Subject: Take-out robot for our 800 t moulding presses

Hello,

We build moulding cells around an 800 t injection press, and need a traverse take-out robot with a product arm and a runner arm. It lifts the moulding off the moving half, drops the runner on the way, and lays the part flat on a conveyor beside the press. We expect to take 60 a year.

The product arm carries 25 kg including the tool, with its centre of gravity up to 120 mm in front of the tool's mounting face. The runner arm carries 3 kg. Both must reach 1,000 mm below the top of the fixed platen, with 1,600 mm of vertical stroke and 850 mm along the press axis. The product tool must get 1,150 mm out from the fixed platen's mould face. We need 2,200 mm of traverse. Speeds should be at least 2 m/s vertically, 1.8 m/s in traverse and 1.5 m/s along the press.

The robot bolts to the top of the fixed platen. There are eight M20 holes in two rows 350 mm apart, at ±70 and ±350 mm from the middle. The front row lies 40 mm behind the mould face. The floor on the conveyor side must stay free. Our crane leaves 2.7 m above the platen, and the bay allows 4 m along the traverse. Please stay under 1,200 kg.

Supply is three-phase 200 V, 3.4 kVA averaged over a cycle, and air at 0.49 MPa. The press socket is Euromap 67. Our tools use up to four vacuum circuits and two air lines. The hall runs from 5 to 40 °C, and the robot works inside a fence with an interlocked gate.

If power or air fails, neither arm may sink into the mould. The press must not close until both arms are out.

Regards,
Cell engineering

## Design

**What has to be carried**

I estimate the moving parts at 70 kg for the carriage, 60 kg for the frame over the mould, 110 kg for the product arm and 36 kg for the runner arm. With 28 kg of load that is 304 kg. Three cases size the structure:
- Arms fully out over the mould twist the beam with about 2.7 kN m.
- The carriage at the conveyor end tips the support with about 9 kN m.
- A runaway carriage brings ½ × 304 × 2.2² = 736 J, or about 785 J with its rotor. Stopped in 50 mm, that is 15.7 kN. It acts 0.73 m above the support's foot and adds 11.5 kN m.

**Decisions**

1. **One pedestal, with the beam reaching out from it.** A post at the conveyor end would be lighter work, but that floor must stay free. A bare 250 × 150 × 6 box beam, held only at the support's leg, would sag about 1.8 mm under the moving mass at 2,200 mm of traverse. So a tapered plate support runs under the box to x = 2,610. At the end of travel the arms stand only 365 mm beyond it. Seven M16 hold the support. At 21 kN m, the three behind the leg take 21/0.782/3 = 9 kN each.

2. **A closed beam.** The twist gives 2.7 kN m/(2 × 244 × 144 × 6) = 6.4 MPa. The same wall slit open would be over 600 times softer in torsion.

3. **Rail seats made after the beam.** The beam is too long for our mills. It is welded, stress-relieved and straightened first. The rail pads are then clamped flat, stitch-welded over shims and ground from 15 to 14.5 mm. Ground strips locate the rear rail and the rack.

4. **A fixed frame over the mould, shared by both arms.** Separate frames would double the rails and the overhanging weight. Two extruded beams, 50 × 160, carry size-25 rails, and the controller keeps the two saddles apart. The loaded product arm at full reach bends the pair 1,324 × 1,277³/(3 × 70,000 × 20.8 × 10⁶) = 0.6 mm.

5. **Telescopic arms.** A one-piece arm with 1,600 mm of stroke would stand about 3.06 m above the platen, against 2.7 m allowed. Two stages of 900 mm keep it near 2.4 m. A belt round two idlers in each column is clamped to the saddle on one run and to the lower tube on the other. The tube therefore travels twice as far as the column, without a second motor on the arm.

6. **Racks for lift and traverse, belts for the press axis.** The doubling belt makes the lift pinion carry the lower stage twice, about 1,350 N in all. A steel C45 rack takes the 3,130 N peak at 3,130/(66 × 3 × 0.485) = 33 MPa in the tooth root. It is 20 mm high and lies on an aluminium bed, which weighs 1.9 kg where steel would weigh 5.5. The rack's upper end butts on a head bolted to the column, which takes the lifting force. Downward, the friction under its screws holds: eight M6 at about 9 kN and a coefficient of 0.1 give 7.2 kN against the 3.13 kN peak.

7. **Drives.** Force is torque × ratio × 0.94/pitch radius.

| Axis | Drive | Rated force | Needed | Speed |
|---|---|---|---|---|
| Traverse | 1.5 kW, 8:1 | 1,025 N | 912 N for 3 m/s² | 2.2 m/s |
| Product kick | 750 W, 10:1 | 588 N | 540 N for 4 m/s² | 1.72 m/s |
| Product lift | 2 kW, 20:1 | 1,565 N | 1,350 N to hold | 2.4 m/s at the tool |
| Runner kick | 400 W, 5:1 | 213 N | 195 N for 5 m/s² | 1.76 m/s |
| Runner lift | 600 W, 15:1 | 449 N | 294 N to hold | 2.01 m/s at the tool |

   On the traverse, 2.7 kN m across rails 184 mm apart puts about 5 kN on each of three size-30 long blocks.

   At 2.5 m/s and 1.8 times its rated torque, the runner's lift would bring an estimated 47.5 J to a 48 J buffer and pull its belt with 269 N of 270, with nothing to spare for a tube catch. So its motor is held to 2,400 rpm and 1.5 times. That leaves 0.8² = 0.64 of the energy of motion. With the weight that sinks through the buffer's 14 mm, the buffer gets about 0.64 × 47.5 + 294 × 0.014 = 35 J, and the belt pulls 269 × 1.5/1.8 = 224 N.

8. **An air-driven wrist with a toggle.** It only needs two positions, so a sixth servo would add weight at the worst place. The worst load needs 25 × 9.81 × (0.051 + 0.120) = 42 N m. A 63 mm cylinder gives 1,429 N in its weaker direction, on a lever of at least 40.7 mm, which makes 58 N m. Upright, the toggle holds the plate on its stops with about 100 N m.

9. **Brakes and pins against sinking.** The lift brakes hold 8 × 20/0.0765 = 2,090 N and 1.91 × 15/0.06 = 477 N at the racks, against loads of 1,350 and 294 N. At home, loss of air lets a spring push a 16 mm pin into each column. The arm-up switches watch the lower tubes themselves, so a parted belt withdraws the press's permit.

10. **Cables in carriers.** Thirteen cables from the cabinet behind the pedestal, and the air hose, run through a tray behind the beam and up through the carriage plate. Further carriers follow each saddle and arm. Four vacuum hoses, two air hoses and a signal cable end at the tool socket.

**Making, at 60 a year**

- Pedestal, support and shelf: laser-cut, folded and welded S235. The pedestal's foot and top and the support's foot are faced after welding.
- Columns, lower tubes and kick beams: extruded 6063, with the guide seats milled.
- Saddles, carriage plate, uprights and mounts: milled 6061.
- Racks and pinions: C45, the racks milled and the pinions hobbed. Pinion teeth are induction hardened, so that soft steel doesn't run on soft steel.
- Covers, trays and cabinet: folded sheet.
- Bought: servos, gearheads, rails, belts, cylinders, absorbers, carriers and electrics.

**Assembly and service**

1. Weld the pedestal and beam, then dowel and bolt them together.
2. Fit traverse rails, rack, absorbers and trays.
3. Build the carriage with its kick frame on a bench and lower it on its blocks.
4. Fit saddles and kick belts.
5. Build each telescope on a bench. The rack goes on before the tube, because its screws are reached from inside the column.
6. Fit arms, lift drives, wrist and gripper.
7. Fit covers and cabinet, and lay the lines.

Jack screws at the idlers tension every belt. The saddle hoods lift off over the lines.

**Check against the brief**

The controller stops 10 mm short of each buffer.

| Target | Verdict |
|---|---|
| 25 kg at 120 mm | Met at rest, 58 against 42 N m. At the lift's peak acceleration the upright plate would need about all of the toggle's 100 N m, so the controller limits the lift, with a full tool, to 7 m/s² at the tool, for 25 × 16.81 × 0.171 = 72 N m; the cycle grows a little, and an emergency stop from 2.4 m/s takes 2.4/7 = 0.34 s, inside the 0.4 s after which the safety relay cuts the torque. The plate's hold under acceleration and the swing time are to be tested |
| Runner 3 kg | On estimated masses, about 35 J of the buffer's 48 (44 with the motor still driving) and 224 N of the belt's 270, before the catch is added (below); to be tested |
| 1,000 mm below platen | Met: 1,173 product, 1,105 runner |
| Vertical 1,600 mm | Met: 1,780 |
| Press axis 850 mm | Met: 940 for each arm, with the other out of its way |
| 1,150 mm from the mould face | Met: 1,291 |
| Traverse 2,200 mm | Met: 2,480 |
| Speeds | Met by gearing; the runner's lift, held to 2,400 rpm, makes 2.01 m/s |
| Platen holes, free floor | Met: eight 22 mm holes at ±70 and ±350 mm, in rows 350 mm apart, the front one 40 mm behind the mould face; the platen carries everything |
| Height 2.7 m | Met: 2.42 m with the top buffers compressed |
| Length 4 m | Met: 3.6 m |
| 1,200 kg | About 1,000 kg estimated; to be weighed |
| Three-phase 200 V, 3.4 kVA | Wired for 3 × 200 V; the average is to be tested over a cycle |
| 0.49 MPa air, Euromap 67, tool lines | Met: cylinder forces reckoned at 0.49 MPa, a 50-pole socket, four vacuum and two air lines |
| 5 to 40 °C | Rack fit met: 20 K moves it 0.2 mm in holes with 0.3 to spare; cabinet to be tested |
| No sinking on power or air loss | Met for an arm at rest, by brakes and pins; run-on from full speed to be tested |
| Press waits for the arms | Provided by interlock; to be tested |
| Interlocked gate | Its contacts open the safety relay; to be tested with the fence |

Weak spots, of which I accept only the last:
- Missed: the model has no catch for the lower tubes, so a parted doubling belt lets one fall, and the switches only report it. Before release each column needs a catch that grips its tube at any height, tested on the falling, loaded tube. What trips it, how hard it grips and where it fits beside the belt have to be worked out, and its weight checked against the runner's buffer and belt.
- Missed: a motor that still drives into its stop adds to the energies above. On the traverse, 2 × 1,025 × 0.05 = 103 J makes 888 J for an 850 J absorber. That motor must be held to 4,300 rpm, or 1.97 m/s, for 630 + 103 = 733 J; this isn't in the model yet. On the runner's lift, 1.5 × 449 × 0.014 = 9 J makes 44 J, too near 48 on estimated masses, so it needs a stronger buffer. On the product kick, the loaded saddle's 200 J and 2.2 × 588 × 0.016 = 21 J make 221 J, too near the 230 J of its two buffers. That motor must be held to 3,900 rpm, or 1.56 m/s, for 165 + 21 = 186 J. The rising product arm brings its own two buffers about as much, so the lift's motor must be held to 2,700 rpm, or 2.16 m/s at the tool. Neither limit is in the model yet.
- The product arm's 225 J needs both 210 J lower absorbers, so they must be set to one height.

design.py (build123d, millimetres) builds the pieces and their assembly, and ends with product, the parts list, where each made piece names the folder of its shop programs. Its other words: bodies: what moves as one, the first standing still; joins: how the copies of a body hold; joints: a tree, each at 0 in the pose drawn; stops: copies that meet at the end of a range; loops: pins that close a linkage; couples: gears, screws, belts and cables; cables: drawn only; order: each copy with the way it comes from, and how far; show: about six seconds of the product at work; stands: false if it is held, hung or bolted down; mounted: what a wall, door or bench holds; edge: stands at a table's edge; carries: the load of its use; yearly: how many are made in a year; spec: the ratings, loads, sizes and flows of such a product; drives: what moves each axis; tools: tool points with their payload. Part 1 of 5:

FILE: design.py
"""Five-servo traverse take-out robot for an 800 t press, with a telescopic product arm and runner arm."""

import math
from collections import namedtuple
from contextlib import contextmanager

from build123d import *


X, Y, Z = Vector(1, 0, 0), Vector(0, 1, 0), Vector(0, 0, 1)
SIDES = (-1, 1)
CUT = Mode.SUBTRACT

# ---- Standard sizes
PITCH = {3: 0.5, 4: 0.7, 5: 0.8, 6: 1, 8: 1.25, 10: 1.5, 12: 1.75, 16: 2, 20: 2.5}  # ISO 261, coarse
CLEARANCE = {3: 3.4, 4: 4.5, 5: 5.5, 6: 6.6, 8: 9, 10: 11, 12: 13.5, 16: 17.5, 20: 22}  # ISO 273, medium
COUNTERBORE = {3: 6.5, 4: 8.2, 5: 9.5, 6: 11, 8: 14.5, 10: 17.5, 12: 19.5}
CAP_HEAD = {3: (5.5, 2.5), 4: (7, 3), 5: (8.5, 4), 6: (10, 5), 8: (13, 6), 10: (16, 8), 12: (18, 10), 16: (24, 14)}  # ISO 4762: head, key
BUTTON_HEAD = {4: (7.6, 2.5), 5: (9.5, 3), 6: (10.5, 4)}  # ISO 7380: head, key
HEX_HEAD = {4: (7, 2.8), 6: (10, 4), 20: (30, 12.5)}  # ISO 4017: across flats, height
CLINCH_SHANK = 6.4  # self-clinching nut M5
LUG_T, LOCK_WASHER_T = 1, 1.2  # ring terminal and DIN 127 washer, M5
SCREW_STANDARD = {"Cap": "ISO4762", "Button": "ISO7380", "Hex": "ISO4017"}
NUT = {3: (5.5, 2.4), 4: (7, 3.2), 5: (8, 4.7), 6: (10, 5.2), 12: (18, 10.8), 20: (30, 10), 22: (27, 5), 25: (30, 5)}  # ISO 4032, and thin nuts from M20: across flats, height
SWITCH_NUT_H, SWITCH_NUT_FLATS = 4, 17  # M12 x 1
THIN_NUT_H = 3  # ISO 4035, M6
INSERT = {4: (5, 6)}  # brass inserts: outside, length
WASHER_6 = (12, 6.4, 1.6)  # ISO 7089

# A set of screws: thread, length, thickness under the head, the way to the heads, and the mouths of the tapped holes.
Screws = namedtuple("Screws", "m length grip way points head", defaults=["Cap"])
# A set of dowels: diameter, length, the thickness that they are pressed into, the way to it, and their middles, on the joint.
Dowels = namedtuple("Dowels", "d length grip way points")

# Profile rails and their blocks, to the usual ISO 12090 series.
Guide = namedtuple("Guide", "size wide high waist pitch hole head sink m top gap block_w block_l steel along across deep grams_m grams kind", defaults=["standard"])
GUIDE_15 = Guide(15, 15, 15, 11, 60, 4.5, 7.5, 5.3, 4, 28, 4.3, 34, 61.4, 39.4, 26, 26, 5, 1450, 180)
GUIDE_20 = Guide(20, 20, 17.5, 14.6, 60, 6, 9.5, 8.5, 5, 30, 4.6, 44, 77.5, 50.5, 36, 32, 6, 2210, 300)
GUIDE_25 = Guide(25, 23, 22, 16.6, 60, 7, 11, 9, 6, 40, 5.5, 48, 84, 58, 35, 35, 8, 3210, 510)
GUIDE_30 = Guide(30, 28, 26, 20.5, 80, 9, 14, 12, 8, 45, 6, 60, 120.4, 93, 60, 40, 10, 4470, 1160, "long")
RAIL_SCREW_L = {15: 16, 20: 16, 25: 25, 30: 25}

# Servo motors (200 V, rated at 3000 rpm) on planetary gearheads. limit: the peak that the amplifier allows, in rated torques;
# on the runner lift it keeps the doubling belt within its working pull. rpm: at the axis's top speed;
Servo = namedtuple("Servo", "watts torque limit ratio brake frame pilot m holes shaft shaft_l key head_l motor_l head_grams motor_grams rpm", defaults=[3000])
TRAVERSE_SERVO = Servo(1500, 4.77, 2, 8, 0, 100, 80, 8, 76, 24, 50, 8, 105, 165, 3900, 4600, 4800)
KICK_SERVO = Servo(750, 2.39, 2.2, 10, 0, 80, 60, 6, 62, 19, 36, 6, 90, 135, 2100, 2500, 4300)
LIFT_SERVO = Servo(2000, 6.37, 2, 20, 8, 100, 80, 8, 76, 24, 50, 8, 130, 230, 5000, 6700)
RUNNER_KICK_SERVO = Servo(400, 1.27, 3, 5, 0, 60, 44, 5, 47, 14, 36, 5, 70, 105, 950, 1250)
RUNNER_LIFT_SERVO = Servo(600, 1.91, 1.5, 15, 1.91, 60, 44, 5, 47, 14, 36, 5, 75, 160, 1150, 2200, 2400)
GEARING_YIELD = 0.94
SHOULDER = 22  # from a gearhead's flange to the shoulder of its shaft
KEY_RISE = {5: 2.3, 6: 2.8, 8: 3.3}  # DIN 6885 keyway depth in the hub
END_WASHER_T = 4

# HTD belts and pulleys: pitch, teeth, belt width, pitch line above the tips, belt's back, groove depth and width, pulley width
Belt = namedtuple("Belt", "pitch teeth wide rise back deep groove wheel_w")
KICK_BELT = Belt(8, 30, 30, 0.7, 2.2, 3.5, 5.8, 37)
DOUBLING_BELT = Belt(8, 22, 30, 0.7, 2.2, 3.5, 5.8, 37)
RUNNER_KICK_BELT = DOUBLING_BELT._replace(wide=20)
RUNNER_DOUBLING_BELT = Belt(5, 24, 15, 0.6, 1.7, 2.2, 3.6, 19)

# Pinions and racks: module, teeth, hub before the teeth, face; the rack's teeth, width and height
Mesh = namedtuple("Mesh", "module teeth hub face rack_teeth rack_w rack_h")
TRAVERSE_MESH = Mesh(2.5, 28, 20, 27, 336, 25, 25)
LIFT_MESH = Mesh(3, 51, 3, 66, 104, 70, 20)
RUNNER_MESH = Mesh(2, 60, 14, 23, 158, 25, 20)
BACKLASH = 0.12


def pitch_radius(gear):
    return gear.teeth * (gear.module if isinstance(gear, Mesh) else gear.pitch / math.pi) / 2


def tip_radius(belt):
    return pitch_radius(belt) - belt.rise


def rack_length(mesh):
    return mesh.rack_teeth * math.pi * mesh.module


def frame(origin, z=Z, x=None):
    return Location(Plane(origin=origin, x_dir=x or (Y if abs(z.X) > 0.9 else X), z_dir=z))


def grid(xs, ys, zs):
    xs, ys, zs = (v if hasattr(v, "__iter__") else [v] for v in (xs, ys, zs))
    return [Vector(x, y, z) for x in xs for y in ys for z in zs]


def both(half, middle=0):
    return (middle - half, middle + half)


def row(count, pitch, middle=0):
    return [middle + (k - (count - 1) / 2) * pitch for k in range(count)]


def moved(screws, *places):
    """The same screws, seen from the unit in which their piece stands at these places."""
    way = (places[0] * Pos(screws.way)).position - places[0].position
    return screws._replace(way=way, points=[(place * Pos(p)).position for place in places for p in screws.points])


def rail_screws(guide, length):
    count = int((length - 16) // guide.pitch) + 1
    return Screws(guide.m, RAIL_SCREW_L[guide.size], guide.high - guide.sink, Z, grid(row(count, guide.pitch), 0, 0))


def block_screws(guide, length, grip, places):
    return moved(Screws(guide.m, length, grip, Z, grid(both(guide.along / 2), both(guide.across / 2), guide.top)), *places)


def flange_screws(servo, length, grip, place):
    return moved(Screws(servo.m, length, grip, Z, grid(both(servo.holes / 2), both(servo.holes / 2), 0)), place)


def cover_screws(way, points, length=10):
    return Screws(5, length, SHEET, way, points, "Button")


AIR_MPA = 0.49
SHEET = 2  # covers, trays and cabinet
BUFFER, RUNNER_BUFFER = (40, 35, 8), (34, 30, 8)  # diameter, height, stud
POST_L = 40  # buffer posts
# Hydraulic shock absorbers: thread, body, from the body to the cap's face, cap, stroke, energy
Absorber = namedtuple("Absorber", "m body reach cap stroke joules")
TRAVERSE_ABSORBER = Absorber(42, 120, 75, 38, 50, 850)  # the loaded carriage brings 785 J at full speed
LIFT_ABSORBER = Absorber(25, 90, 35, 22, 23, 210)  # two share the 225 J of the loaded product arm on its way down
LOCK_RING = (50, TRAVERSE_ABSORBER.m, 10)
SWITCH_L, SWITCH_GAP = 62, 2  # M12 x 1 proximity switches, set at half their range
FLAG_Z = (-23, 27)  # the flags on the lower tubes, about their arm-up switches

TRAVERSE_RANGE = (-330, 2170)
KICK_RANGE = (-446, 514)
KICK_STROKE = KICK_RANGE[1] - KICK_RANGE[0]
STAGE_STROKE = 900  # each stage of a telescope: 1800 at the tool
OVERTRAVEL = 10  # from home up to the buffers
LIFT_RANGE = (-OVERTRAVEL, STAGE_STROKE)
# Drop locks: drawn with the air on; without air a spring pushes each pin into its column, at home
LOCK_STROKE, LOCK_PIN_D, LOCK_PIN_L, R_LOCK_PIN_L, LOCK_SPACER_T = 10, 16, 44, 52, 15
LOCK_HOLE = LOCK_PIN_D + 6

# ---- Pedestal: origin in the middle of its foot
BEAM_W, BEAM_H, BEAM_L, BEAM_WALL, BEAM_R, BEAM_TOP = 250, 150, 3440, 6, 12, 1000
PEDESTAL = Pos(490, BEAM_W / 2, 0)
PED_L, PED_W, PED_H, PED_T = 1010, 430, 295, 22
FLANGE_STOCK = 25  # foot and top of the pedestal and the foot of the support are faced from this after welding
WEB_T, WEB_Y, WEB_L, WEB_H = 10, 105, 970, PED_H - 2 * PED_T
RIB_X, RIB_D = (-420, -180, 180, 420), 100
END_WALL_X, TIE_Y, TIE_Z = 450, 270, 125
LUG_X, LUG_END, LUG_Z = 355, 590, 118
ANCHOR_HOLES = grid(both(350) + both(70), both(175), 0)  # for M20 bolts into the fixed platen, on the 70 mm grid of Euromap 18
LEVELLING_SCREWS = Screws(20, 40, 40 - PED_T, Z, grid((0, 480), -165, PED_T) + grid(480, -60, PED_T), "Hex")

# ---- Shelf and guard, behind the pedestal
SHELF_X, SHELF_Y, SHELF_Z, SHELF_RIM, SHELF_T = (-370, 540), (587, 1225), 253, 50, 5
BRACKET_T = 10
AIR_INLET, FRAME_EARTH_SCREW = Vector(0, 350, 185), Screws(5, 8, LUG_T + LOCK_WASHER_T, X, [Vector(WEB_T, 400, 150)])  # on the left lug
BRACKET_SCREWS = Screws(10, 20, WEB_T, X, grid(0, 485, (145, 230)))
GUARD_X, GUARD_Y, GUARD_D, GUARD_TOP, GUARD_RAIL = 518, row(4, 198, sum(SHELF_Y) / 2), 22, 1145, (25, 40)
GUARD_FOOT = (40, 12)  # spreads a push on the guard over the shelf

# ---- Support: origin under the beam's left end, on top of its foot
FOOT_T = 23
SUPPORT = Pos(0, BEAM_W / 2, PED_H + FOOT_T)
SUPPORT_H = BEAM_TOP - BEAM_H - PED_H - FOOT_T
FOOT_X, FOOT_W = (35, 850), 320
SIDE_T, SUPPORT_IN = 6, 111  # side plates, and half the room between them
LEG_X, HEEL_X, NOSE_X, KNEE_Z, NOSE_Z, KNEE_R = (98, 765), 34, 2610, 187, 438, 48
HEEL = [(LEG_X[0], 0), (LEG_X[0], 285), (HEEL_X, 425), (HEEL_X, SUPPORT_H)]
WINDOW_X, WINDOW_H = (2452, 2526), 66
SPLICE_X = 2490  # each side plate is butt-welded under its window, as the laser's table is too short
DIAPHRAGMS = {"Root diaphragm": (760, 330), "Middle diaphragm": (1600, 220), "Nose diaphragm": (2420, 110)}  # place, height
GUSSET_Y = 78
FOOT_BOLTS = [Screws(16, 45, FOOT_T, Z, grid(x, ys, -FOOT_T)) for x, ys in ((68, row(3, 70)), (812, row(4, 80)))]
FOOT_DOWELS = Dowels(12, 40, FOOT_T, Z, grid((68, 780), 140, -FOOT_T))

# ---- Beam: origin on its top, at the left end
BEAM = Pos(0, BEAM_W / 2, BEAM_TOP)
PAD_T, FRONT_PAD_Y, REAR_PAD_Y = 14.5, (-117, -67), (67, 227)
# No mill is long enough to plane the beam. It is welded up, stress-relieved and straightened without its pads. These lie clamped on a surface
# table while they are stitch-welded to it, over shims that make up its bow, so that grinding cleans them up
PAD_STOCK = 15
DATUM_STRIP, STRIP_STOCK = (9.5, 3), 10  # the rear rail and the rack lie against strips that are ground with the pads
STITCH_D, STITCH_L, STITCH_X = 6, 115, row(15, 230, BEAM_L / 2)  # the stitch welds of the front pad are laid over filler rods, tacked to its edge
RAIL_Y, RAIL_L = 92, 3400
TRAVERSE_RAILS = [Pos(BEAM_L / 2, y, PAD_T) for y in both(RAIL_Y)]
ARM_X = 805  # both arms stand here, along the beam
RACK_Y = 222.5  # pitch line
RACK_START = ARM_X - 50 * math.pi * TRAVERSE_MESH.module
DATUM_Y = (RAIL_Y + GUIDE_30.wide / 2, RACK_Y + TRAVERSE_MESH.module - TRAVERSE_MESH.rack_h)
PAD_SEATS = [[FRONT_PAD_Y], [(REAR_PAD_Y[0], DATUM_Y[0]), (DATUM_Y[1], REAR_PAD_Y[1])]]
TRAVERSE_RACK = Pos(RACK_START, RACK_Y, PAD_T)
RACK_SCREWS = Screws(6, 25, PAD_T, -Z, grid(row(21, 128, rack_length(TRAVERSE_MESH) / 2), -13.5, 0))
EYE_X, EYE_PAD = (60, 3412), (50, 22)  # the eyes lift the beam weldment alone; the whole robot is lifted in slings
STOP_BLOCK, STOP_Z = (30, 70, 56), 27
ABSORBER_OUT = TRAVERSE_ABSORBER.reach + LOCK_RING[2] + 5  # from a stop block to its absorber's face
STRIKER_X, STRIKER = -75, (100, 50, 45)  # under the carriage
# One dog spans the press, with its mould and tie bars, and the other the lay-down side: ends, and place across
DOGS, DOG_W = {"Zone dog": ((460, 1910), -48), "Release dog": ((1900, 2990), 48)}, 20
CAP_X = 3360
CAP_NOSE = [(BEAM_L + 2, -1), (3470, -1), (3538, -36), (3470, -BEAM_H), (BEAM_L + 2, -BEAM_H)]
CAP_SCREWS = [cover_screws(s * Y, [Vector(3380, s * BEAM_W / 2, -100), Vector(3418, s * BEAM_W / 2, -58)], 8) for s in SIDES]
TRAY_X, TRAY_WALL_X, TRAY_W, TRAY_Z, TRAY_TOP, TRAY_LIP = (560, 2440, 3340), 2720, 175, -196, -105, 14
TRAY_SCREWS = [Screws(6, 10, SHEET, Y, grid(xs, BEAM_W / 2, -120), "Button") for xs in (row(5, 440, 1500), row(3, 260, 3030))]

# ---- Cabinet: origin in the middle of its underside
CABINET = PEDESTAL * Pos(0, sum(SHELF_Y) / 2, SHELF_Z + SHELF_T)
CAB_X, CAB_Y, CAB_H, CAB_LIP = 355, 309, 620, 30
PANEL_Y, PANEL_T, PANEL_Z = -267, 5, (30, 525)
CABINET_SCREWS = cover_screws(Z, grid(both(300), (-60, 250), 0), 8)
DOOR_SCREWS = cover_screws(Y, grid(both(CAB_X - 19), CAB_Y, row(3, 240, CAB_H / 2)), 8)
ENTRY_AT, ENTRY = Vector(-60, -CAB_Y, 561), (170, 36)
ENTRY_SCREWS = Screws(5, 20, 12, -Y, grid(both(ENTRY[0] / 2 + 12, ENTRY_AT.X), -CAB_Y, ENTRY_AT.Z))
FAN_AT, STOP_AT, SOCKET_AT, GLAND_AT = (Vector(-CAB_X, y, z) for y, z in ((60, 440), (220, 540), (190, 230), (0, 117)))
FAN_SCREWS = Screws(4, 35, 25, X, grid(SHEET - CAB_X, both(52.5, FAN_AT.Y), both(52.5, FAN_AT.Z)))
SOCKET_SCREWS = Screws(4, 12, 5, -X, grid(-CAB_X, both(32, SOCKET_AT.Y), both(55, SOCKET_AT.Z)))
MAIN_SWITCH_AT, PENDANT_AT = Vector(-CAB_X, 70, 240), Vector(-CAB_X, 190, 90)
MAIN_SWITCH_SCREWS = Screws(4, 16, 6 + SHEET, -X, grid(SHEET - CAB_X, both(24, MAIN_SWITCH_AT.Y), both(24, MAIN_SWITCH_AT.Z)))
FRONT_SCREWS = cover_screws(-Y, grid(CAB_X - 19, -CAB_Y, (175, 245)), 8)._replace(grip=0)  # they close two spare fixing holes
Device = namedtuple("Device", "wide high deep places grams sold_as")
DEVICES = {
    "Lift amplifier": Device(90, 168, 195, [(-260, 410)], 2100, "servo amplifier 200 V 2 kW, 11 A, 33 A peak, safe torque off, dynamic brake, brake output"),
    "Traverse amplifier": Device(90, 168, 195, [(-150, 410)], 2100, "servo amplifier 200 V 1.5 kW, 9 A, 27 A peak, safe torque off, dynamic brake"),
    "Kick amplifier": Device(60, 168, 185, [(-55, 410)], 1400, "servo amplifier 200 V 750 W, 5 A, 15 A peak, safe torque off, dynamic brake"),
    "Runner kick amplifier": Device(40, 168, 170, [(15, 410)], 1000, "servo amplifier 200 V 400 W, 2.8 A, 8.4 A peak, safe torque off, dynamic brake"),
    "Runner lift amplifier": Device(60, 168, 185, [(85, 410)], 1400, "servo amplifier 200 V 750 W, 5 A, 15 A peak, safe torque off, dynamic brake, brake output"),
    "Motion controller": Device(60, 150, 120, [(170, 410)], 700, "five-axis motion controller 24 V 15 W, 16 inputs, 8 sourcing outputs, pendant port"),
    "Braking resistor": Device(40, 180, 30, [(240, 410), (295, 410)], 500, "braking resistor 40 ohm 200 W, aluminium case, with thermal switch"),
    "Main breaker": Device(54, 90, 75, [(-295, 150)], 380, "circuit breaker 3-pole 20 A"),
    "Noise filter": Device(60, 140, 70, [(-230, 150)], 900, "three-phase mains filter 250 V 20 A"),
    "Contactor": Device(45, 80, 90, [(-165, 140), (-110, 140)], 420, "contactor 3-pole 25 A, mirror contact, coil 24 V"),
    "Safety relay": Device(45, 100, 115, [(-50, 140)], 300, "two-channel safety relay 24 V 3 W, watched reset, prompt and delayed contacts"),
    "Power supply": Device(60, 125, 115, [(20, 150)], 900, "enclosed power supply 200 V to 24 V 240 W"),
    "Earth terminal": Device(100, 62, 45, [(-105, 255)], 250, "earth terminal block, 10 ways, 4 mm2"),
    "Supply breaker": Device(36, 80, 75, [(80, 228)], 250, "circuit breaker 2-pole 6 A"),
    "Branch breaker": Device(54, 80, 75, [(x, 228) for x in row(3, 56, 186)], 380, "circuit breaker 3-pole 16 A"),
    "Fuse block": Device(44, 80, 60, [(298, 228)], 150, "fuse terminal block 24 V, six fuses 5 x 20, 3.15 A"),
}
DEVICE_FOOT = 3
BOARD, BOARD_HOLES, BOARD_AT, STANDOFF_L = (240, 100, 1.6), grid(row(4, 76), both(45), 0), Vector(200, PANEL_Y, 100), 12
BOARD_TERMINALS = {"supply": (-102, 43), "permits": (-66, 43), "switches": (14, 43), "signals": (76, 43), "to press": (-76, -43), "from press": (80, -43)}
EARTH_SCREW = Screws(5, 8, LUG_T + LOCK_WASHER_T, Y, grid(row(3, 32, -280), PANEL_Y, 50))

# ---- Carriage and kick frame: origin on the carriage plate, under the arms' centre line, over the beam's front face
DECK_T = 25
CARRIAGE = Pos(ARM_X, 0, BEAM_TOP + PAD_T + GUIDE_30.top + DECK_T)
DECK_X, DECK_Y = (-343, 198), (-20, 703)
DECK_ENTRY = Pos(-233, 490, 0) * Rot(-90, 0, 0)  # a second entry frame grips the cables here
DECK_ENTRY_SCREWS = moved(ENTRY_SCREWS, DECK_ENTRY * Pos(-ENTRY_AT))
TRAVERSE_BLOCKS = [Pos(p) for p in grid(row(3, 170, -110), both(RAIL_Y, BEAM_W / 2), -DECK_T - GUIDE_30.top)]
DECK_SCREWS = block_screws(GUIDE_30, 25, 16, TRAVERSE_BLOCKS)
STRIKER_SCREWS = Screws(8, 35, 16, Z, grid(both(38, STRIKER_X), both(14, BEAM_W / 2), -DECK_T))
STRIKER_DOWELS = Dowels(10, 30, DECK_T, Z, grid(both(18, STRIKER_X), BEAM_W / 2, -DECK_T))
ZONE_SWITCHES = [Vector(0, BEAM_W / 2 + y, BEAM_TOP + DOG_W + SWITCH_GAP - CARRIAGE.position.Z) for _, y in DOGS.values()]
KICK_X, KICK_W, KICK_H, KICK_Y = 173, 50, 160, (-1462, 245)
KICK_WALL, KICK_ROOF, KICK_SOLE = 6, 14, 18
KICK_RAIL_L = 1590
SEAT_STOCK, DATUM_RIB = 0.5, 3  # the extrusions' guide seats are milled, those of paired rails against a rib
KICK_RAILS = [frame((x, KICK_Y[0] + 2 + KICK_RAIL_L / 2, KICK_H), Z, Y) for x in both(KICK_X)]
KICK_BOLTS = [Screws(12, 30, 12, -Z, grid(x, row(4, 75, 115), 0)) for x in both(KICK_X)]
KICK_DOWELS = [Dowels(10, 30, DECK_T, -Z, grid(x, (25, 205), 0)) for x in both(KICK_X)]
WALL_T, WALL_H = 10, 113
FRAME_X = (DECK_X[0] - WALL_T, DECK_X[1] + WALL_T)  # between the side covers
END_T, END_H = 20, 168
END_SCREWS = [Screws(8, 30, 11, -Y, grid(both(14, x), KICK_Y[0], (10, KICK_H - 7))) for x in both(KICK_X)]
NOSE = [(-1487, 0), (-1527, 143), (-1484, END_H + SHEET), (KICK_Y[0], END_H + SHEET)]
NOSE_SCREWS = cover_screws(Z, grid((-260, -60, 110), KICK_Y[0] - 8, END_H))
NOSE_EYE_AT = Vector(-291, KICK_Y[0] - END_T / 2, END_H)
COVER_END = [(-60, -SHEET), (67, 120)]
SOLE_SCREWS = [cover_screws(-Z, grid(x, row(4, 420, -760), 0)) for x in both(KICK_X)]
CORNER_SCREWS = [cover_screws(-X, grid(FRAME_X[0], KICK_Y[0] - END_T / 2, (45, 125))), Screws(5, 18, WALL_T + SHEET, X, grid(DECK_X[1], -1410, (50, 153)) + grid(DECK_X[1], -1390, 136), "Button")]
WALL_SCREWS = [Screws(6, 20, WALL_T, s * X, grid(x, row(4, 190, 360), -DECK_T / 2), "Button") for s, x in zip(SIDES, DECK_X)]
HOUSING_Y, HOUSING_EAVE, HOUSING_TOP, HOUSING_SLOPE, HOUSING_R = (325, 705), 266, 348, 135, 20
APRON_Y = 80  # the housing's sides reach forward to the side covers
HOUSING_SCREWS = [cover_screws(s * X, grid(x, (345, 500, 680), WALL_H - 10)) for s, x in zip(SIDES, FRAME_X)]
REGULATOR_AT = Vector(FRAME_X[1], 590, 40)
REGULATOR_SCREWS = Screws(4, 12, 3, X, grid(FRAME_X[1], both(32, REGULATOR_AT.Y), REGULATOR_AT.Z))
TRAVERSE_DRIVE = frame((0, BEAM_W / 2 + RACK_Y + pitch_radius(TRAVERSE_MESH), 0), -Z, -Y)
BELT_X, BELT_Z, IDLER_Y = 122, 120, -1380
KICK_DRIVE = frame((BELT_X - KICK_BELT.wheel_w / 2 - SHOULDER, 520, BELT_Z), X)
RUNNER_KICK_DRIVE = frame((-BELT_X - KICK_BELT.wheel_w / 2 - SHOULDER, 385, BELT_Z), X)
MOUNT_T, MOUNT_FOOT_H = 20, 40  # angles that carry gearheads
MOUNT_BOLT_X = {60: 22, 80: 32, 100: 34}  # by the size of the gearhead
KICK_BUFFERS = grid(both(30), KICK_Y[0], 150)  # together they take the 200 J of the loaded saddle in 16 mm
REAR_STOP_SCREWS = Screws(8, 45, 32, Z, grid(-KICK_X, (183, 210), KICK_H))
HANGER_X, HANGER_Y, HANGER_Z, HANGER_T = (-150, -70), (257, 440, 500), -136, 4
HANGER_SCREWS = Screws(6, 16, HANGER_T, -Z, grid((-135, -85), 478, -DECK_T))
DECK_DEVICES = {
    "Valve manifold": Device(70, 190, 75, [(50, 645)], 1900, "valve manifold 24 V 1 W a coil: one 5/3 closed centre, two 3/2 spring return, three 5/2 latching, pressure switch"),
    "Vacuum ejector": Device(60, 70, 70, [(-125, 645)], 500, "four-circuit vacuum ejector with vacuum switches 24 V"),
    "Signal terminal": Device(70, 110, 50, [(-255, 645)], 350, "remote I/O terminal 24 V, 16 inputs and 16 outputs"),
}

# Idler forks: gap, arm, depth, from the axle to the base, base, jack screws' thread and spacing
Fork = namedtuple("Fork", "gap arm deep reach base m apart axle")
FORK, SMALL_FORK = Fork(38, 6, 28, 46, 14, 6, 24, 10), Fork(20, 5, 16, 25, 9, 4, 14, 6)

# Belt clamps: width, length, toothed plate, smooth pad, thread, its spacing across and its places along
Clamp = namedtuple("Clamp", "wide long plate pad m across along")
END_CLAMP, SMALL_END_CLAMP = Clamp(50, 112, 9, 8, 5, 38, row(3, 40)), Clamp(30, 65, 6, 5, 3, 22, both(22.5))  # six teeth of each end of a belt
RUN_CLAMP, SMALL_RUN_CLAMP = END_CLAMP._replace(long=48, along=both(16)), SMALL_END_CLAMP._replace(long=25, along=both(7.5))

# ---- Product saddle and arm: origin on the saddle, on the lower tube's axis
SADDLE_T = 20
SADDLE_Z = KICK_H + GUIDE_25.top + SADDLE_T
SADDLE = CARRIAGE * Pos(0, -783, SADDLE_Z)
SADDLE_X, SADDLE_Y = (-280, 198), (-264, 142)
SADDLE_BLOCKS = [frame(p, Z, Y) for p in grid(both(KICK_X), (100, -95), -SADDLE_T - GUIDE_25.top)]
SADDLE_SCREWS = block_screws(GUIDE_25, 20, 13, SADDLE_BLOCKS)
KICK_CLAMP_AT = Vector(BELT_X, 75, -SADDLE_T)
SHOE_SCREWS = Screws(6, 25, 13, Z, grid(0, (12, 36), 0))
COLUMN_W, COLUMN_FACE, COLUMN_BOX, COLUMN_BACK, COLUMN_Z = 190, -70, -22, 93, (-217, 1072)
COLUMN_WEB, COLUMN_SEAT, COLUMN_WALL, COLUMN_LEG = 7.9, 13, 6, 9
TUBE_W, TUBE_WALL, TUBE_SEAT, TUBE_Z = 75, 4, 8, (-362, 930)
# The tube's blocks sit on two pads inside the legs, milled in one holding; those on the right on shims, ground to the measured gap
BLOCK_X, SHIM_T = TUBE_W / 2 + GUIDE_20.top, 1
LEG_PADS, LEG_IN = (-BLOCK_X, BLOCK_X + SHIM_T), BLOCK_X + 1.5
CAP_T = (10, 15)  # the column's foot and cap
LIFT_RAIL_X, LIFT_RAIL_L = 82, 1298
LIFT_RAILS = [frame((x, COLUMN_FACE, COLUMN_Z[0] + LIFT_RAIL_L / 2), -Y, Z) for x in both(LIFT_RAIL_X)]
LIFT_BLOCKS = [frame(p, -Y, Z) for p in grid(both(LIFT_RAIL_X), COLUMN_FACE, (114, -10))]
LIFT_BLOCK_SCREWS = block_screws(GUIDE_25, 20, 13, LIFT_BLOCKS)
TUBE_RAIL_L = 1240
TUBE_RAILS = [frame((s * TUBE_W / 2, 0, TUBE_Z[1] - TUBE_RAIL_L / 2), s * X, Z) for s in SIDES]
TUBE_BLOCKS = [[frame((s * TUBE_W / 2, 0, z), s * X, Z) for z in (-175, -40)] for s in SIDES]
TUBE_BLOCK_SCREWS = [block_screws(GUIDE_20, 16, LEG_IN + COLUMN_LEG - BLOCK_X, places) for places in TUBE_BLOCKS]
UPRIGHT_T, UPRIGHT_X, UPRIGHT_H, TONGUE_X, TONGUE_Z = 20, 132, 252, 108, -95
UPRIGHT_Y = (COLUMN_FACE - GUIDE_25.top - UPRIGHT_T, COLUMN_FACE - GUIDE_25.top)
BRACE_END = (-28, 70)  # left, right
BRACE_SCREWS = [Screws(8, 25, 11, -Y, grid(x, UPRIGHT_Y[1], (25, 125, 225))) for x in both(UPRIGHT_X - UPRIGHT_T / 2)]
BRACE_BOLTS = [Screws(8, 25, 11, -Z, grid(x, (-75, y), 0)) for x, y in zip(both(UPRIGHT_X - UPRIGHT_T / 2), (-42, 5))]
LIFT_AXIS_Z = 92
RACK_BED_W, RACK_BED_H, RACK_BED_L = 40, 18, 970  # an aluminium bar under the steel lift rack keeps the column light
LIFT_PITCH_Y = COLUMN_FACE - RACK_BED_H - LIFT_MESH.rack_h + LIFT_MESH.module
LIFT_DRIVE = frame((LIFT_MESH.face / 2 + LIFT_MESH.hub + SHOULDER, LIFT_PITCH_Y - pitch_radius(LIFT_MESH), LIFT_AXIS_Z), -X, -Y)
LIFT_RACK_Z = LIFT_AXIS_Z - 6 * math.pi * LIFT_MESH.module
LIFT_RACK_TOP = LIFT_RACK_Z + rack_length(LIFT_MESH)
LIFT_RACK = frame((-LIFT_MESH.rack_w / 2, LIFT_PITCH_Y, LIFT_RACK_Z), X, Z)
# The lift rack runs greased. It butts on the column's head, and is screwed on from inside the column, each screw under a tooth
LIFT_RACK_HOLES = grid(row(8, 13 * math.pi * LIFT_MESH.module, rack_length(LIFT_MESH) / 2), LIFT_MESH.module - LIFT_MESH.rack_h, LIFT_MESH.rack_w / 2)
LIFT_RACK_SCREWS = Screws(6, 35, RACK_BED_H + COLUMN_WEB + WASHER_6[2], -Y, LIFT_RACK_HOLES)
HEAD_T, HEAD_Z = 28, 980
HEAD_BOLT = Screws(12, 45, 22, -Y, grid(0, COLUMN_FACE, 1036))  # its nut lies inside the column
HEAD_SCREWS = Screws(8, 20, 12, -Y, grid(both(46.5), COLUMN_FACE, 994))
STRAP_T = 3  # straps, let into the column's sides, tie its cap down
STRAP_SCREWS = [Screws(5, 10, STRAP_T, s * X, grid(s * (COLUMN_W / 2 - STRAP_T), COLUMN_FACE + 8, (990, 1035, COLUMN_Z[1] + CAP_T[1] / 2)), "Button") for s in SIDES]
SIDE_WINDOW = ((-45, -31), (800, 866))  # in the column's right side
LIFT_BUFFER_X, LIFT_BUFFER_Y = 55, sum(UPRIGHT_Y) / 2  # a buffer on each side of the rack stops the rising arm
LIFT_BUFFERS = grid(both(LIFT_BUFFER_X), LIFT_BUFFER_Y, TONGUE_Z)
LIFT_STRIKER_Z = TONGUE_Z - BUFFER[1] - OVERTRAVEL
LIFT_STRIKER_W, LIFT_STRIKER_H, LIFT_STRIKER_SHELF, LIFT_STRIKER_HEEL = (126, 160), 75, 30, 20  # widths at the column and at the front
FLAG_X, FLAG_T, SWITCH_PLATE_Y = (24, 46), 8, 80
LIFT_SWITCH_AT = Vector(38, TUBE_W / 2 + FLAG_T + SWITCH_GAP, 24)
FLAG_SCREWS = Screws(4, 12, 3.5, Y, grid(30, TUBE_W / 2, both(14, LIFT_SWITCH_AT.Z)))
LIFT_STRIKER_SCREWS = Screws(8, 45, 37, -Y, grid(both(36) + both(54), COLUMN_FACE, LIFT_STRIKER_Z - LIFT_STRIKER_SHELF / 2))
CAP_PLATE_SCREWS = [Screws(5, 2 * t, t, s * Z, grid(both(LEG_IN + COLUMN_LEG / 2), ys, z)) for s, t, z, ys in zip(SIDES, CAP_T, COLUMN_Z, ((58, 82), (-24, 30, 64, 84)))]
DOUBLING_Y = TUBE_W / 2 + END_CLAMP.pad + DOUBLING_BELT.back + tip_radius(DOUBLING_BELT)
DOUBLING_Z = (COLUMN_Z[0] + FORK.base + FORK.reach, 1000)
ANCHOR_Y, ANCHOR_Z, ANCHOR_H = DOUBLING_Y + tip_radius(DOUBLING_BELT) + DOUBLING_BELT.back, 26, 100
LIFT_ABSORBER_AT = Vector(0, 123, COLUMN_Z[1] - STAGE_STROKE)
# The second absorber stands in a wing of the belt anchor; a driver reaches the switch bracket's screws through its hole
LIFT_ABSORBER_X, WING_X, WING_H = (0, LIFT_SWITCH_AT.X), 56, 40
SWITCH_BRACKET_SCREWS = Screws(5, 12, 3, Z, grid(LIFT_SWITCH_AT.X, both(7, LIFT_ABSORBER_AT.Y), 0))
BELT_ANCHOR_BOLTS = Screws(6, 25, 13, -Z, grid(both(9), LIFT_ABSORBER_AT.Y, 0))
ANCHOR_SCREWS = Screws(5, 30, 19, Y, grid(both(RUN_CLAMP.across / 2), ANCHOR_Y, [ANCHOR_Z + z for z in RUN_CLAMP.along]))
TUBE_CLAMP_Z = 862
TUBE_CLAMP_SCREWS = Screws(5, 30, END_CLAMP.pad + DOUBLING_BELT.back + END_CLAMP.plate, Y, grid(both(END_CLAMP.across / 2), TUBE_W / 2, [TUBE_CLAMP_Z + z for z in END_CLAMP.along]))
PORT = 29  # the lower tube's corner screw ports
CARRIER_ARM_T, CARRIER_ARM_X, CARRIER_ARM_Y, CARRIER_ARM_Z = 4, -95, 123, 800
TIE_HOLES = grid(-56, (96, 118), CARRIER_ARM_Z)  # a tie holds the lines on the arm, inside its rim
CARRIER_ARM_SCREWS = Screws(5, 12, CARRIER_ARM_T, Y, grid(-27, TUBE_W / 2, both(8, CARRIER_ARM_Z - 26)))
LOCK = frame((UPRIGHT_X, -42, 200), -X, Y)
COVER_FOOT, COVER_EAVE, COVER_TOP = -27, 73, 206
COVER_HOOD = [(SADDLE_X[0] - SHEET, COVER_FOOT), (SADDLE_X[0] - SHEET, 148), (-185, COVER_TOP)]
COVER_RIDGE_X, HOOD_END, HOOD_R = -22, -140, 55
PINION_GUARD_SCREWS = cover_screws(-Y, grid((-70, 40), SADDLE_Y[0], 135))
HOOD_X = SADDLE_X[0] - SHEET
DUCT_X, DUCT_Y, DUCT_H, LEDGE_T = (-454, HOOD_X - 1), (-118, -18), 195, 6
DUCT_SCREWS = Screws(6, 20, 10, Z, grid((-268, -232), (-102, -72), 0), "Button")  # its foot stands on the saddle

# ---- Wrist: origin at the end of the lower tube
WRIST = SADDLE * Pos(0, 0, TUBE_Z[0])
WRIST_IN, WRIST_Y, CHEEK_T, WRIST_HEAD_T, FACE_T, FACE_H = 43, 38, 12, 20, 8, 247
WRIST_OUT = WRIST_IN + CHEEK_T
PIVOT, PIVOT_D = Vector(0, -43, -336), 25
BEARING_D, BEARING_W = 37, 7  # 6805
# Crank and link make a toggle: upright, the air holds the plate on its stops with 100 N m
CRANK, CRANK_ANGLE, CRANK_T, LINK_L, LINK_T, LINK_PIN, FLIP = 45, -75, 12, 40, 12, 12, 90
CRANK_IN = LINK_T / 2 + 0.2


def wrist_pins(flip):
    """The pins of the crank and of the piston rod."""
    crank = PIVOT + (Y * CRANK).rotate(Axis.X, CRANK_ANGLE + flip)
    return crank, Vector(0, 0, crank.Z + math.sqrt(LINK_L**2 - crank.Y**2))


CRANK_PIN, ROD_PIN = wrist_pins(0)
CLEVIS_L, CLEVIS_W = 48, 24  # ISO 8140, M12 x 1.25
# A slipper is pressed on each end of the clevis pin. They run in guides that take the link's side force, and the cheeks shut the pin in
CLEVIS_PIN_L, SLIPPER, SLIPPER_X, ROD_GUIDE_T, ROD_GUIDE_Z = 85, 20, (CLEVIS_W / 2 + 0.1, WRIST_IN - 0.3), 10, (-366, -255)
ROD_GUIDE_SCREWS = [Screws(5, 16, 6.5, s * X, grid(s * WRIST_IN, -16, (-292, -312)) + grid(s * WRIST_IN, 20, (-292, -350))) for s in SIDES]
SEAT_Z = (-215, -177)
TOOL_PLATE, TOOL_BACK = (150, 15, 115), 36  # the plate, and its back before the pivot
WRIST_BOLTS = Screws(8, 30, 11, -Z, grid(both(PORT), both(PORT), 0))
HEAD_SIDE_SCREWS = [Screws(6, 16, 5.5, s * X, grid(s * WRIST_IN, both(14), -WRIST_HEAD_T / 2)) for s in SIDES]
SEAT_SIDE_SCREWS = [Screws(6, 25, CHEEK_T, s * X, grid(s * WRIST_IN, both(14), SEAT_Z[1] - 9)) for s in SIDES]
FACE_SCREWS = [Screws(6, 20, FACE_T, -Y, grid(both(16), -WRIST_Y, z), "Button") for z in (-WRIST_HEAD_T / 2, both(10, sum(SEAT_Z) / 2))]
TOOL_SCREWS = Screws(6, 20, 8.5, -Y, grid(0, -TOOL_BACK, both(22)))
CHEEK_NOSE, WRIST_STOP = 28, 52  # from the pivot to the cheeks' edges, and to the stop screws
HEEL_T = 8
HEEL_Z = PIVOT.Z - TOOL_BACK - TOOL_PLATE[1] + HEEL_T + 4  # the flipped face of the plate lies 4 below the heel
HEEL_SCREWS = Screws(5, 12, 2.8, -Z, grid(both(WRIST_IN + CHEEK_T / 2), WRIST_Y - 6.5, HEEL_Z))
LINE_HOLE = Vector(0, -3, 26)  # the lines leave the tube's sides here
PLUG_BOX_X, PLUG_BOX_H, PLUG_AT = 100, 80, Vector(100, 10, -45)
CHEEK_HOLE = Vector(0, 20, -37)  # the reed switches' lead passes here
PLUG_BOX_SCREWS = cover_screws(Y, grid(WRIST_IN + CHEEK_T / 2, WRIST_Y, (-30, -65)))
PLUG_BOX_FRONT_SCREW = Screws(5, 18, FACE_T + SHEET, -Y, grid(WRIST_IN + CHEEK_T / 2, -WRIST_Y, -12), "Button")
PLUG_SCREWS = Screws(3, 8, 3, X, grid(PLUG_BOX_X, PLUG_AT.Y, both(23, PLUG_AT.Z)))

# ISO 21287 compact cylinders: bore, spring's force, side, length, hole spacing, their thread, rod, its thread, shoulder, cap, port
AirCylinder = namedtuple("AirCylinder", "bore spring side long holes m rod rod_m shoulder cap port")
WRIST_CYLINDER = AirCylinder(63, 0, 75.5, 124, 56.5, 8, 16, 12, 58, 16, 9.7)
GRIP_CYLINDER = AirCylinder(32, 30, 47, 54, 32.5, 6, 12, 8, 7, 14, 9.7)
SMALL_CYLINDER = AirCylinder(20, 15, 35.5, 47, 22, 5, 10, 6, 6, 12, 5)
WRIST_CYLINDER_SCREWS = Screws(8, 50, SEAT_Z[1] - SEAT_Z[0], -Z, grid(both(WRIST_CYLINDER.holes / 2), both(WRIST_CYLINDER.holes / 2), SEAT_Z[1]))
WRIST_PORTS = grid(-WRIST_CYLINDER.side / 2, 0, [SEAT_Z[1] + z for z in (WRIST_CYLINDER.cap / 2, WRIST_CYLINDER.long - WRIST_CYLINDER.cap / 2)])
THROTTLE_SPOUT = Vector(20, 0, 24)  # where the hose enters a speed controller
LOCK_SCREWS = Screws(4, 70, SMALL_CYLINDER.long + LOCK_SPACER_T, -Z, grid(both(SMALL_CYLINDER.holes / 2), both(SMALL_CYLINDER.holes / 2), 0))

# ---- Runner saddle and arm: origin on the saddle, on the lower tube's axis
RUNNER_Y = -121
RUNNER = CARRIAGE * Pos(0, RUNNER_Y, SADDLE_Z)
R_SADDLE_Y = (5, 229)
R_SADDLE_BLOCKS = [frame(p, Z, Y) for p in grid(both(KICK_X), (183, 51), -SADDLE_T - GUIDE_25.top)]
R_SADDLE_SCREWS = block_screws(GUIDE_25, 20, 13, R_SADDLE_BLOCKS)
R_KICK_CLAMP_AT = Vector(-BELT_X, 171, -SADDLE_T)
R_WINDOW = ((-266, -206), (100, 170))
R_COLUMN_X, R_COLUMN_Y, R_COLUMN_Z, R_FRONT_T, R_LEG = (-58, 30), (-51, 17), (-217, 1008), 8, 7
R_TUBE_X, R_TUBE_Y, R_TUBE_Z, R_CAP_T = 17.5, 15, (-397, 880), 12
R_RAIL_L = 1224
R_LIFT_RAIL = frame((R_COLUMN_X[0], 0, R_COLUMN_Z[1] - R_RAIL_L / 2), -X, Z)
R_LIFT_BLOCKS = [frame((R_COLUMN_X[0], 0, z), -X, Z) for z in (76, -22)]
R_LIFT_BLOCK_SCREWS = block_screws(GUIDE_15, 20, 15.5, R_LIFT_BLOCKS)
R_TUBE_RAIL = frame((0, -R_TUBE_Y, R_TUBE_Z[1] - R_RAIL_L / 2), -Y, Z)
R_TUBE_BLOCKS = [frame((0, -R_TUBE_Y, z), -Y, Z) for z in (-182, -72)]
R_TUBE_BLOCK_SCREWS = block_screws(GUIDE_15, 12, R_FRONT_T, R_TUBE_BLOCKS)
R_UPRIGHT_X = (R_COLUMN_X[0] - GUIDE_15.top - UPRIGHT_T, R_COLUMN_X[0] - GUIDE_15.top)
R_NOTCH_Y, R_OPENING = 24, (-150, 70)
R_UPRIGHT_BOLTS = Screws(8, 30, 11, -Z, grid(sum(R_UPRIGHT_X) / 2, (38, 100), 0))
R_UPRIGHT_DOWELS = Dowels(6, 24, SADDLE_T, -Z, grid(sum(R_UPRIGHT_X) / 2, (53, 85), 0))
R_BRACE_Y, R_BRACE_T = (76, 116), 16  # an angle braces the upright against the traverse
R_BRACE_BOLTS = Screws(8, 30, R_BRACE_T, Z, grid(R_UPRIGHT_X[0] - 31, both(10, sum(R_BRACE_Y) / 2), 0))
R_BRACE_SCREWS = Screws(8, 35, R_BRACE_T, -X, grid(R_UPRIGHT_X[0], both(10, sum(R_BRACE_Y) / 2), 48))
R_PITCH_Y, R_RACK_Z = 13, R_COLUMN_Z[1] - rack_length(RUNNER_MESH)
R_AXIS_Z = R_RACK_Z + 8 * math.pi * RUNNER_MESH.module
R_LIFT_DRIVE = frame((R_COLUMN_X[1] + 1 + RUNNER_MESH.face + RUNNER_MESH.hub + SHOULDER, R_PITCH_Y + pitch_radius(RUNNER_MESH), R_AXIS_Z), -X, -Y)
R_RACK = frame((R_COLUMN_X[1] + RUNNER_MESH.rack_w, R_PITCH_Y, R_RACK_Z), -X, Z)
# The runner's rack runs greased. It butts on the column's cap, and is screwed on from inside the column, where low heads let the tube pass
R_RACK_SCREWS = Screws(6, 16, R_LEG, Z, grid(row(8, 132, rack_length(RUNNER_MESH) / 2), -10, RUNNER_MESH.rack_w), "Button")
R_STRIKER_Z = -SADDLE_T - RUNNER_BUFFER[1] - OVERTRAVEL
R_STRIKER_T, R_STRIKER_PAD, R_STRIKER_AT = 30, 56, Vector(R_COLUMN_X[1], -15, R_STRIKER_Z + 3)  # its square pad on the column's side
R_STRIKER_SCREWS = Screws(5, 25, 18.5, X, grid(R_STRIKER_AT.X, both(20, R_STRIKER_AT.Y), both(20, R_STRIKER_AT.Z)))
R_FLAG_X, R_FLAG_T = (8, 28), 10
R_UP_BUFFER_AT, R_SWITCH_AT = Vector(44, 44, -SADDLE_T), Vector(21, R_TUBE_Y + R_FLAG_T + SWITCH_GAP, -SADDLE_T / 2)
R_SWITCH_TAB = (33, 46)
R_FLAG_SCREWS = Screws(4, 12, 5.5, Y, grid(13.5, R_TUBE_Y, both(14, R_SWITCH_AT.Z)))
R_BELT_X, R_BELT_Y = -35, -10
R_BELT_Z = (R_COLUMN_Z[0] + SMALL_FORK.base + SMALL_FORK.reach, 966)
R_CAP_SCREWS = [Screws(4, 25, R_CAP_T, s * Z, grid(-32, -47, z) + grid(xs, ys, z)) for s, z, xs, ys in zip(SIDES, R_COLUMN_Z, (-54.5, (-54.5, 26.5)), (-22, (-22, 11)))]
R_EAR_SCREW = Screws(6, 40, NUT[6][1], Z, grid(61, 2, R_COLUMN_Z[1] + R_CAP_T), "Hex")
R_ANCHOR_Y, R_ANCHOR_Z, R_POST_Y = R_BELT_Y + tip_radius(RUNNER_DOUBLING_BELT) + RUNNER_DOUBLING_BELT.back, 23, 94
R_ANCHOR_H = R_COLUMN_Z[1] - STAGE_STROKE - POST_L - RUNNER_BUFFER[1]
R_ANCHOR_BOLTS = Screws(5, 20, 10, Z, grid(R_BELT_X, (36, 56), 0))
R_ANCHOR_SCREWS = Screws(3, 16, 8.5, Y, grid(both(SMALL_RUN_CLAMP.across / 2, R_BELT_X), R_ANCHOR_Y, [R_ANCHOR_Z + z for z in SMALL_RUN_CLAMP.along]))
R_SHOE = frame((R_BELT_X, R_BELT_Y - tip_radius(RUNNER_DOUBLING_BELT), 830), Y, -X)
R_SHOE_SCREWS = Screws(4, 35, 28, X, grid(R_BELT_X + R_TUBE_X, both(12), 22))
R_SHOE_H = 29
R_SHOE_CLAMP_SCREWS = Screws(3, 30, R_SHOE_H - 6, Z, grid(both(SMALL_END_CLAMP.across / 2), SMALL_END_CLAMP.along, 0))
R_LOCK = frame((R_UPRIGHT_X[0], -26, 150), X, -Y)

# ---- Gripper: origin at the end of the runner tube
GRIPPER = RUNNER * Pos(0, 0, R_TUBE_Z[0])
FLANGE_T, BAR = 10, (256, 36, 25)
FLANGE_SCREWS = Screws(4, 16, 5.5, -Z, grid(both(13.5), 0, 0))
BAR_SCREWS = Screws(6, 20, FLANGE_T, Z, grid(both(29), 0, -FLANGE_T))
GRIP_FACE, ADAPTER_T = -FLANGE_T - BAR[2] - GRIP_CYLINDER.long, 10
BODY_TOP = GRIP_FACE - ADAPTER_T
BODY_W, BODY_L = 32, 104
ADAPTER_SCREWS = Screws(4, 70, 61, Z, grid(both(GRIP_CYLINDER.holes / 2), both(GRIP_CYLINDER.holes / 2), GRIP_FACE))
BODY_SCREWS = Screws(4, 16, 5.5, Z, grid(both(10), both(10), BODY_TOP))
JAW_X, JAW_Z, JAW_W, JAW_OPEN, JAW_PIN = 10, BODY_TOP - BODY_L + 10, 12, 12, 4
CROSS_PIN_Z, GRIP_STROKE, TONGUE_W = 28, 10, 4

NOTCH_Z, NOTCH, JAW_GROOVES, GROOVE_W = -40, (5, 2.5), both(2.75), 4  # a vee centres the sprue, and three ribs across it bite

Carrier = namedtuple("Carrier", "lanes high")
TRAVERSE_CARRIER, KICK_CARRIER, RUNNER_KICK_CARRIER, RUNNER_LIFT_CARRIER = Carrier(6, 22), Carrier(3, 22), Carrier(2, 20), Carrier(1, 22)
TUBE_CARRIER = Carrier(1, 10)
TRAY_ANCHOR = Pos(TRAY_X[0] + 40, BEAM_W / 2 + TRAY_W / 2, TRAY_Z + SHEET)
HANGER_ANCHOR = Pos(sum(HANGER_X) / 2, BEAM_W + TRAY_W / 2, HANGER_Z)
# The product arm's kick carrier lies on a tray outside the left cover, where its bow can roll past the end member
KICK_TRAY_Y, KICK_TRAY_Z, KICK_RUN_X, KICK_RUN_Z = (-1440, -800), 107, -407, 98
KICK_TRAY_SCREWS = cover_screws(-X, grid(FRAME_X[0] - SHEET, row(3, 210, sum(KICK_TRAY_Y) / 2), KICK_TRAY_Z - 22))
KICK_ANCHOR, KICK_END = frame((KICK_RUN_X, -840, KICK_TRAY_Z), Z, Y), frame((KICK_RUN_X, DUCT_Y[0] - 12, KICK_RUN_Z - KICK_CARRIER.high / 2), Z, Y)
LOOM_X, GROMMET = -300, (80, 30)
COVER_GROMMET = Vector(FRAME_X[0] - SHEET, -740, KICK_TRAY_Z + KICK_CARRIER.high / 2)
R_RUN_X, R_RUN_Z = -236, SADDLE_Z - SADDLE_T - WALL_T - RUNNER_KICK_CARRIER.high / 2
R_KICK_ANCHOR, R_KICK_END = frame((R_RUN_X, -110, 0), Z, Y), frame((R_RUN_X, 60, -SADDLE_T), -Z, Y)
KICK_LOOP_Y, R_LOOP_Y = -1295, -645  # each upper run is longer than half the stroke ahead
LIFT_LOOP, R_LIFT_LOOP = (-332, 982), (-205, 910)  # the outer side and the top of each bow
ANGLE_Z, ANGLE_SCREWS = 34, Screws(5, 12, 4, Z, grid(30, both(14), 0))
ANGLE_ANCHOR = frame((0, 0, ANGLE_Z), -X, Z)
LIFT_ANGLE, R_LIFT_ANGLE = Pos(-252, 38, 0), Pos(-152, 43, 0)
LIFT_END = frame((CARRIER_ARM_X - KICK_CARRIER.high / 2, LIFT_ANGLE.position.Y, 920), X, Z)
# The runner's lift carrier ends on its column; a small carrier hangs behind the tube and takes up the tube's own stroke
R_LIFT_END, R_RISER, R_PORT_Z = frame((R_COLUMN_X[0], R_LIFT_ANGLE.position.Y, 836), -X, Z), Vector(-75, 69), -365
R_TUBE_ANCHOR, R_TUBE_END, R_TUBE_LOOP_Z = frame((0, 66, 968), -Y, Z), frame((0, R_TUBE_Y, 860), Y, Z), 360
BAR_HOLE_X = 50  # the gripper's lines pass its bar here
CLIP_SCREWS = Screws(4, 12, 4, Y, grid(R_COLUMN_X[0] + R_LEG / 2, R_COLUMN_Y[1], (795, 940)))


# ==== Features

LOW = (Align.CENTER, Align.CENTER, Align.MIN)


def turned_stud(m):
    """A stud below z = 0, with its relief."""
    r, pitch = m / 2, PITCH[m]
    return [(0, -10), (r - 0.6, -10), (r, -9.4), (r, -2), (r - 0.7 * pitch, -2), (r - 0.7 * pitch, 0)]


def block(xs, ys, zs, mode=Mode.ADD):
    with Locations([(sum(xs) / 2, sum(ys) / 2, sum(zs) / 2)]):
        Box(*(abs(b - a) for a, b in (xs, ys, zs)), mode=mode)


def rounds(points, way, d, length, mode=Mode.ADD):
    with Locations([frame(p, way) for p in points]):
        Cylinder(d / 2, length, align=LOW, mode=mode)


def disc(d, z0, z1, mode=Mode.ADD):
    rounds([(0, 0, z0)], Z, d, z1 - z0, mode)


def holes(points, way, d, depth):
    rounds(points, way, d, depth, CUT)


def outline(corners):
    """A sketch through corners (u, v), or (u, v, radius) where it is rounded."""
    with BuildSketch() as sketch:
        with BuildLine():
            Polyline([c[:2] for c in corners], close=True)
        make_face()
        for u, v, radius in (c for c in corners if len(c) > 2):
            fillet(sketch.vertices().sort_by_distance((u, v, 0))[0], radius)
    return sketch.sketch


def window(us, vs, radius=None):
    corners = [(us[0], vs[0]), (us[1], vs[0]), (us[1], vs[1]), (us[0], vs[1])]
    return outline([(*c, radius) for c in corners] if radius else corners)


def mirrored(half):
    return half + [(-c[0], *c[1:]) for c in reversed(half)]


def slab(axis, span, sketch, mode=Mode.ADD):
    """Extrudes a sketch over a span of an axis. Its u, v are y, z for X; x, z for Y; x, y for Z."""
    plane = Plane.YZ if axis == X else Plane.XZ if axis == Y else Plane.XY
    extrude(Pos(axis * min(span)) * (plane * sketch), amount=abs(span[1] - span[0]), dir=axis, mode=mode)


def fold_line(corners, offset, thickness, radius):
    """The line that lies offset to the left of a folded sheet's right face, with its bend radii."""
    points = [Vector(*c) for c in corners]
    ways = [(b - a).normalized() for a, b in zip(points, points[1:])]
    line = []
    for point, before, after in zip(points, ways[:1] + ways, ways + ways[-1:]):
        spot = point + Z.cross(before + after) * (offset / (1 + before.dot(after)))
        turn = before.cross(after).Z
        line.append((spot.X, spot.Y) if abs(turn) < 1e-9 else (spot.X, spot.Y, radius + (thickness - offset if turn > 0 else offset)))
    return line


def folded(corners, thickness=SHEET, radius=SHEET):
    """The section of a sheet that lies to the left of a line of corners."""
    return outline(fold_line(corners, 0, thickness, radius) + fold_line(corners, thickness, thickness, radius)[::-1])


def turned(corners):
    """Revolves corners (radius, z) about z."""
    revolve(Plane.XZ * outline(corners), Axis.Z)


def drilled(points, way, d, depth):
    """Blind holes that end in the drill's point."""
    holes(points, way, d, depth)
    with Locations([frame(Vector(p) + way * depth, way) for p in points]):
        Cone(d / 2, 0, 0.3 * d, align=LOW, mode=CUT)


def tapped(points, way, m, depth, pitch=None):
    """Blind threads, with the tap drill three pitches deeper."""
    pitch = pitch or PITCH[m]
    holes(points, way, m, depth)
    drilled(points, way, round(m - pitch + 0.01, 1), depth + 3 * pitch)


def tap(*sets, wall=None):
    """The threads for sets of screws: blind, or through a wall."""
    for s in sets:
        if wall:
            holes(s.points, -s.way, s.m, wall)
        else:
            tapped(s.points, -s.way, s.m, math.ceil(s.length - s.grip + 1.5 * PITCH[s.m]))


def clear(*sets, sink=0):
    """Clearance holes for sets of screws, counterbored by sink."""
    for s in sets:
        holes(s.points, s.way, CLEARANCE[s.m], s.grip)
        if sink:
            holes([p + s.way * s.grip for p in s.points], s.way, COUNTERBORE[s.m], sink)


def pierce(*sets, wall=SHEET):
    """Clearance holes in the wall that has the screws' nuts behind it."""
    for s in sets:
        holes(s.points, -s.way, CLEARANCE[s.m], wall)


def pressed(*sets):
    """The holes that grip sets of dowels."""
    for s in sets:
        holes(s.points, s.way, s.d - 0.02, s.grip)


def located(*sets, wall=None):
    """The holes that dowels slide into: blind, or through a wall."""
    for s in sets:
        (holes if wall else drilled)(s.points, -s.way, s.d + 0.02, wall or s.length / 2 + 2)


def grommet_hole(at):
    slab(X, (at.X, at.X + SHEET), window(both(GROMMET[0] / 2, at.Y), both(GROMMET[1] / 2, at.Z), 10), CUT)


def buffer_seat(at, way, buffer):
    tapped([at], -way, buffer[2], 2 * buffer[2])


# ==== Pedestal, shelf and guard


def make_pedestal_foot():
    with BuildPart() as plate:
        block(both(PED_L / 2), both(PED_W / 2), (0, PED_T))
        holes(ANCHOR_HOLES, Z, CLEARANCE[20], PED_T)
        tap(LEVELLING_SCREWS, wall=PED_T)
    return plate.part


def make_pedestal_top():
    with BuildPart() as plate:
        block(both(PED_L / 2), both(PED_W / 2), (-PED_T, 0))
        support = (PEDESTAL * Pos(0, 0, PED_H)).inverse() * SUPPORT
        tap(*(moved(bolts, support) for bolts in FOOT_BOLTS), wall=PED_T)
        located(moved(FOOT_DOWELS, support), wall=PED_T)
        slab(Z, (-PED_T, 0), window((-340, 230), both(65), 30), CUT)  # gives the welder a way in
    return plate.part


def make_plate(length, height, thickness, hole=0):
    """A web, rib or diaphragm, standing on its lower edge."""
    with BuildPart() as plate:
        block(both(length / 2), both(thickness / 2), (0, height))
        if hole:
            holes([(0, -thickness / 2, height / 2)], Y, hole, thickness)
    return plate.part


def make_end_wall():
    with BuildPart() as wall:
        front, back, top = WEB_T - WEB_Y, PED_W / 2 - 10, PED_H - PED_T
        slab(X, both(WEB_T / 2), outline([(front, PED_T), (back, PED_T), (back, 75), (back + 40, TIE_Z), (TIE_Y, TIE_Z), (TIE_Y, top), (front, top)]))
    return wall.part


def make_shelf_lug():
    with BuildPart() as lug:
        block((0, WEB_T), (TIE_Y + WEB_T, LUG_END), (LUG_Z, SHELF_Z - 1))
        clear(BRACKET_SCREWS)
        holes([AIR_INLET], X, 16, WEB_T)  # M16 x 1.5
        tap(FRAME_EARTH_SCREW, wall=WEB_T)
    return lug.part


def make_shelf_bracket():
    with BuildPart() as bracket:
        slab(X, (-BRACKET_T, 0), outline([(440, LUG_Z), (LUG_END, LUG_Z), (SHELF_Y[1] - 8, SHELF_Z - 25), (SHELF_Y[1] - 8, SHELF_Z), (440, SHELF_Z)]))
        tap(BRACKET_SCREWS, wall=BRACKET_T)
    return bracket.part


def make_shelf():
    with BuildPart() as shelf:
        for axis, (a, b), (c, d) in ((Y, SHELF_X, SHELF_Y), (X, SHELF_Y, SHELF_X)):
            slab(axis, (c + 3 * SHELF_T, d - 3 * SHELF_T), folded([(a, SHELF_RIM), (a, 0), (b, 0), (b, SHELF_RIM)], SHELF_T, SHELF_T))
        tap(moved(CABINET_SCREWS, Pos(0, sum(SHELF_Y) / 2, SHELF_T)), wall=SHELF_T)
    return shelf.part


def make_guard_foot():
    with BuildPart() as bar:
        edge = SHELF_X[1] - 2 * SHELF_T
        block((edge - GUARD_FOOT[0], edge), (SHELF_Y[0] + 2 * SHELF_T, SHELF_Y[1] - 2 * SHELF_T), (0, GUARD_FOOT[1]))
    return bar.part


def make_guard_post():
    return make_sleeve(GUARD_D, GUARD_D - 4, GUARD_TOP - GUARD_RAIL[1] - SHELF_Z - SHELF_T - GUARD_FOOT[1])


def make_guard_rail():
    with BuildPart() as rail:
        half = (GUARD_Y[-1] - GUARD_Y[0]) / 2 + 14
        slab(X, both(GUARD_RAIL[0] / 2), outline(mirrored([(half, -GUARD_RAIL[1]), (half, 0, 30)])))
    return rail.part


# ==== Support and beam


def belly_line():
    return [(LEG_X[1], 0), (LEG_X[1], KNEE_Z), (NOSE_X, NOSE_Z), (NOSE_X, SUPPORT_H)]
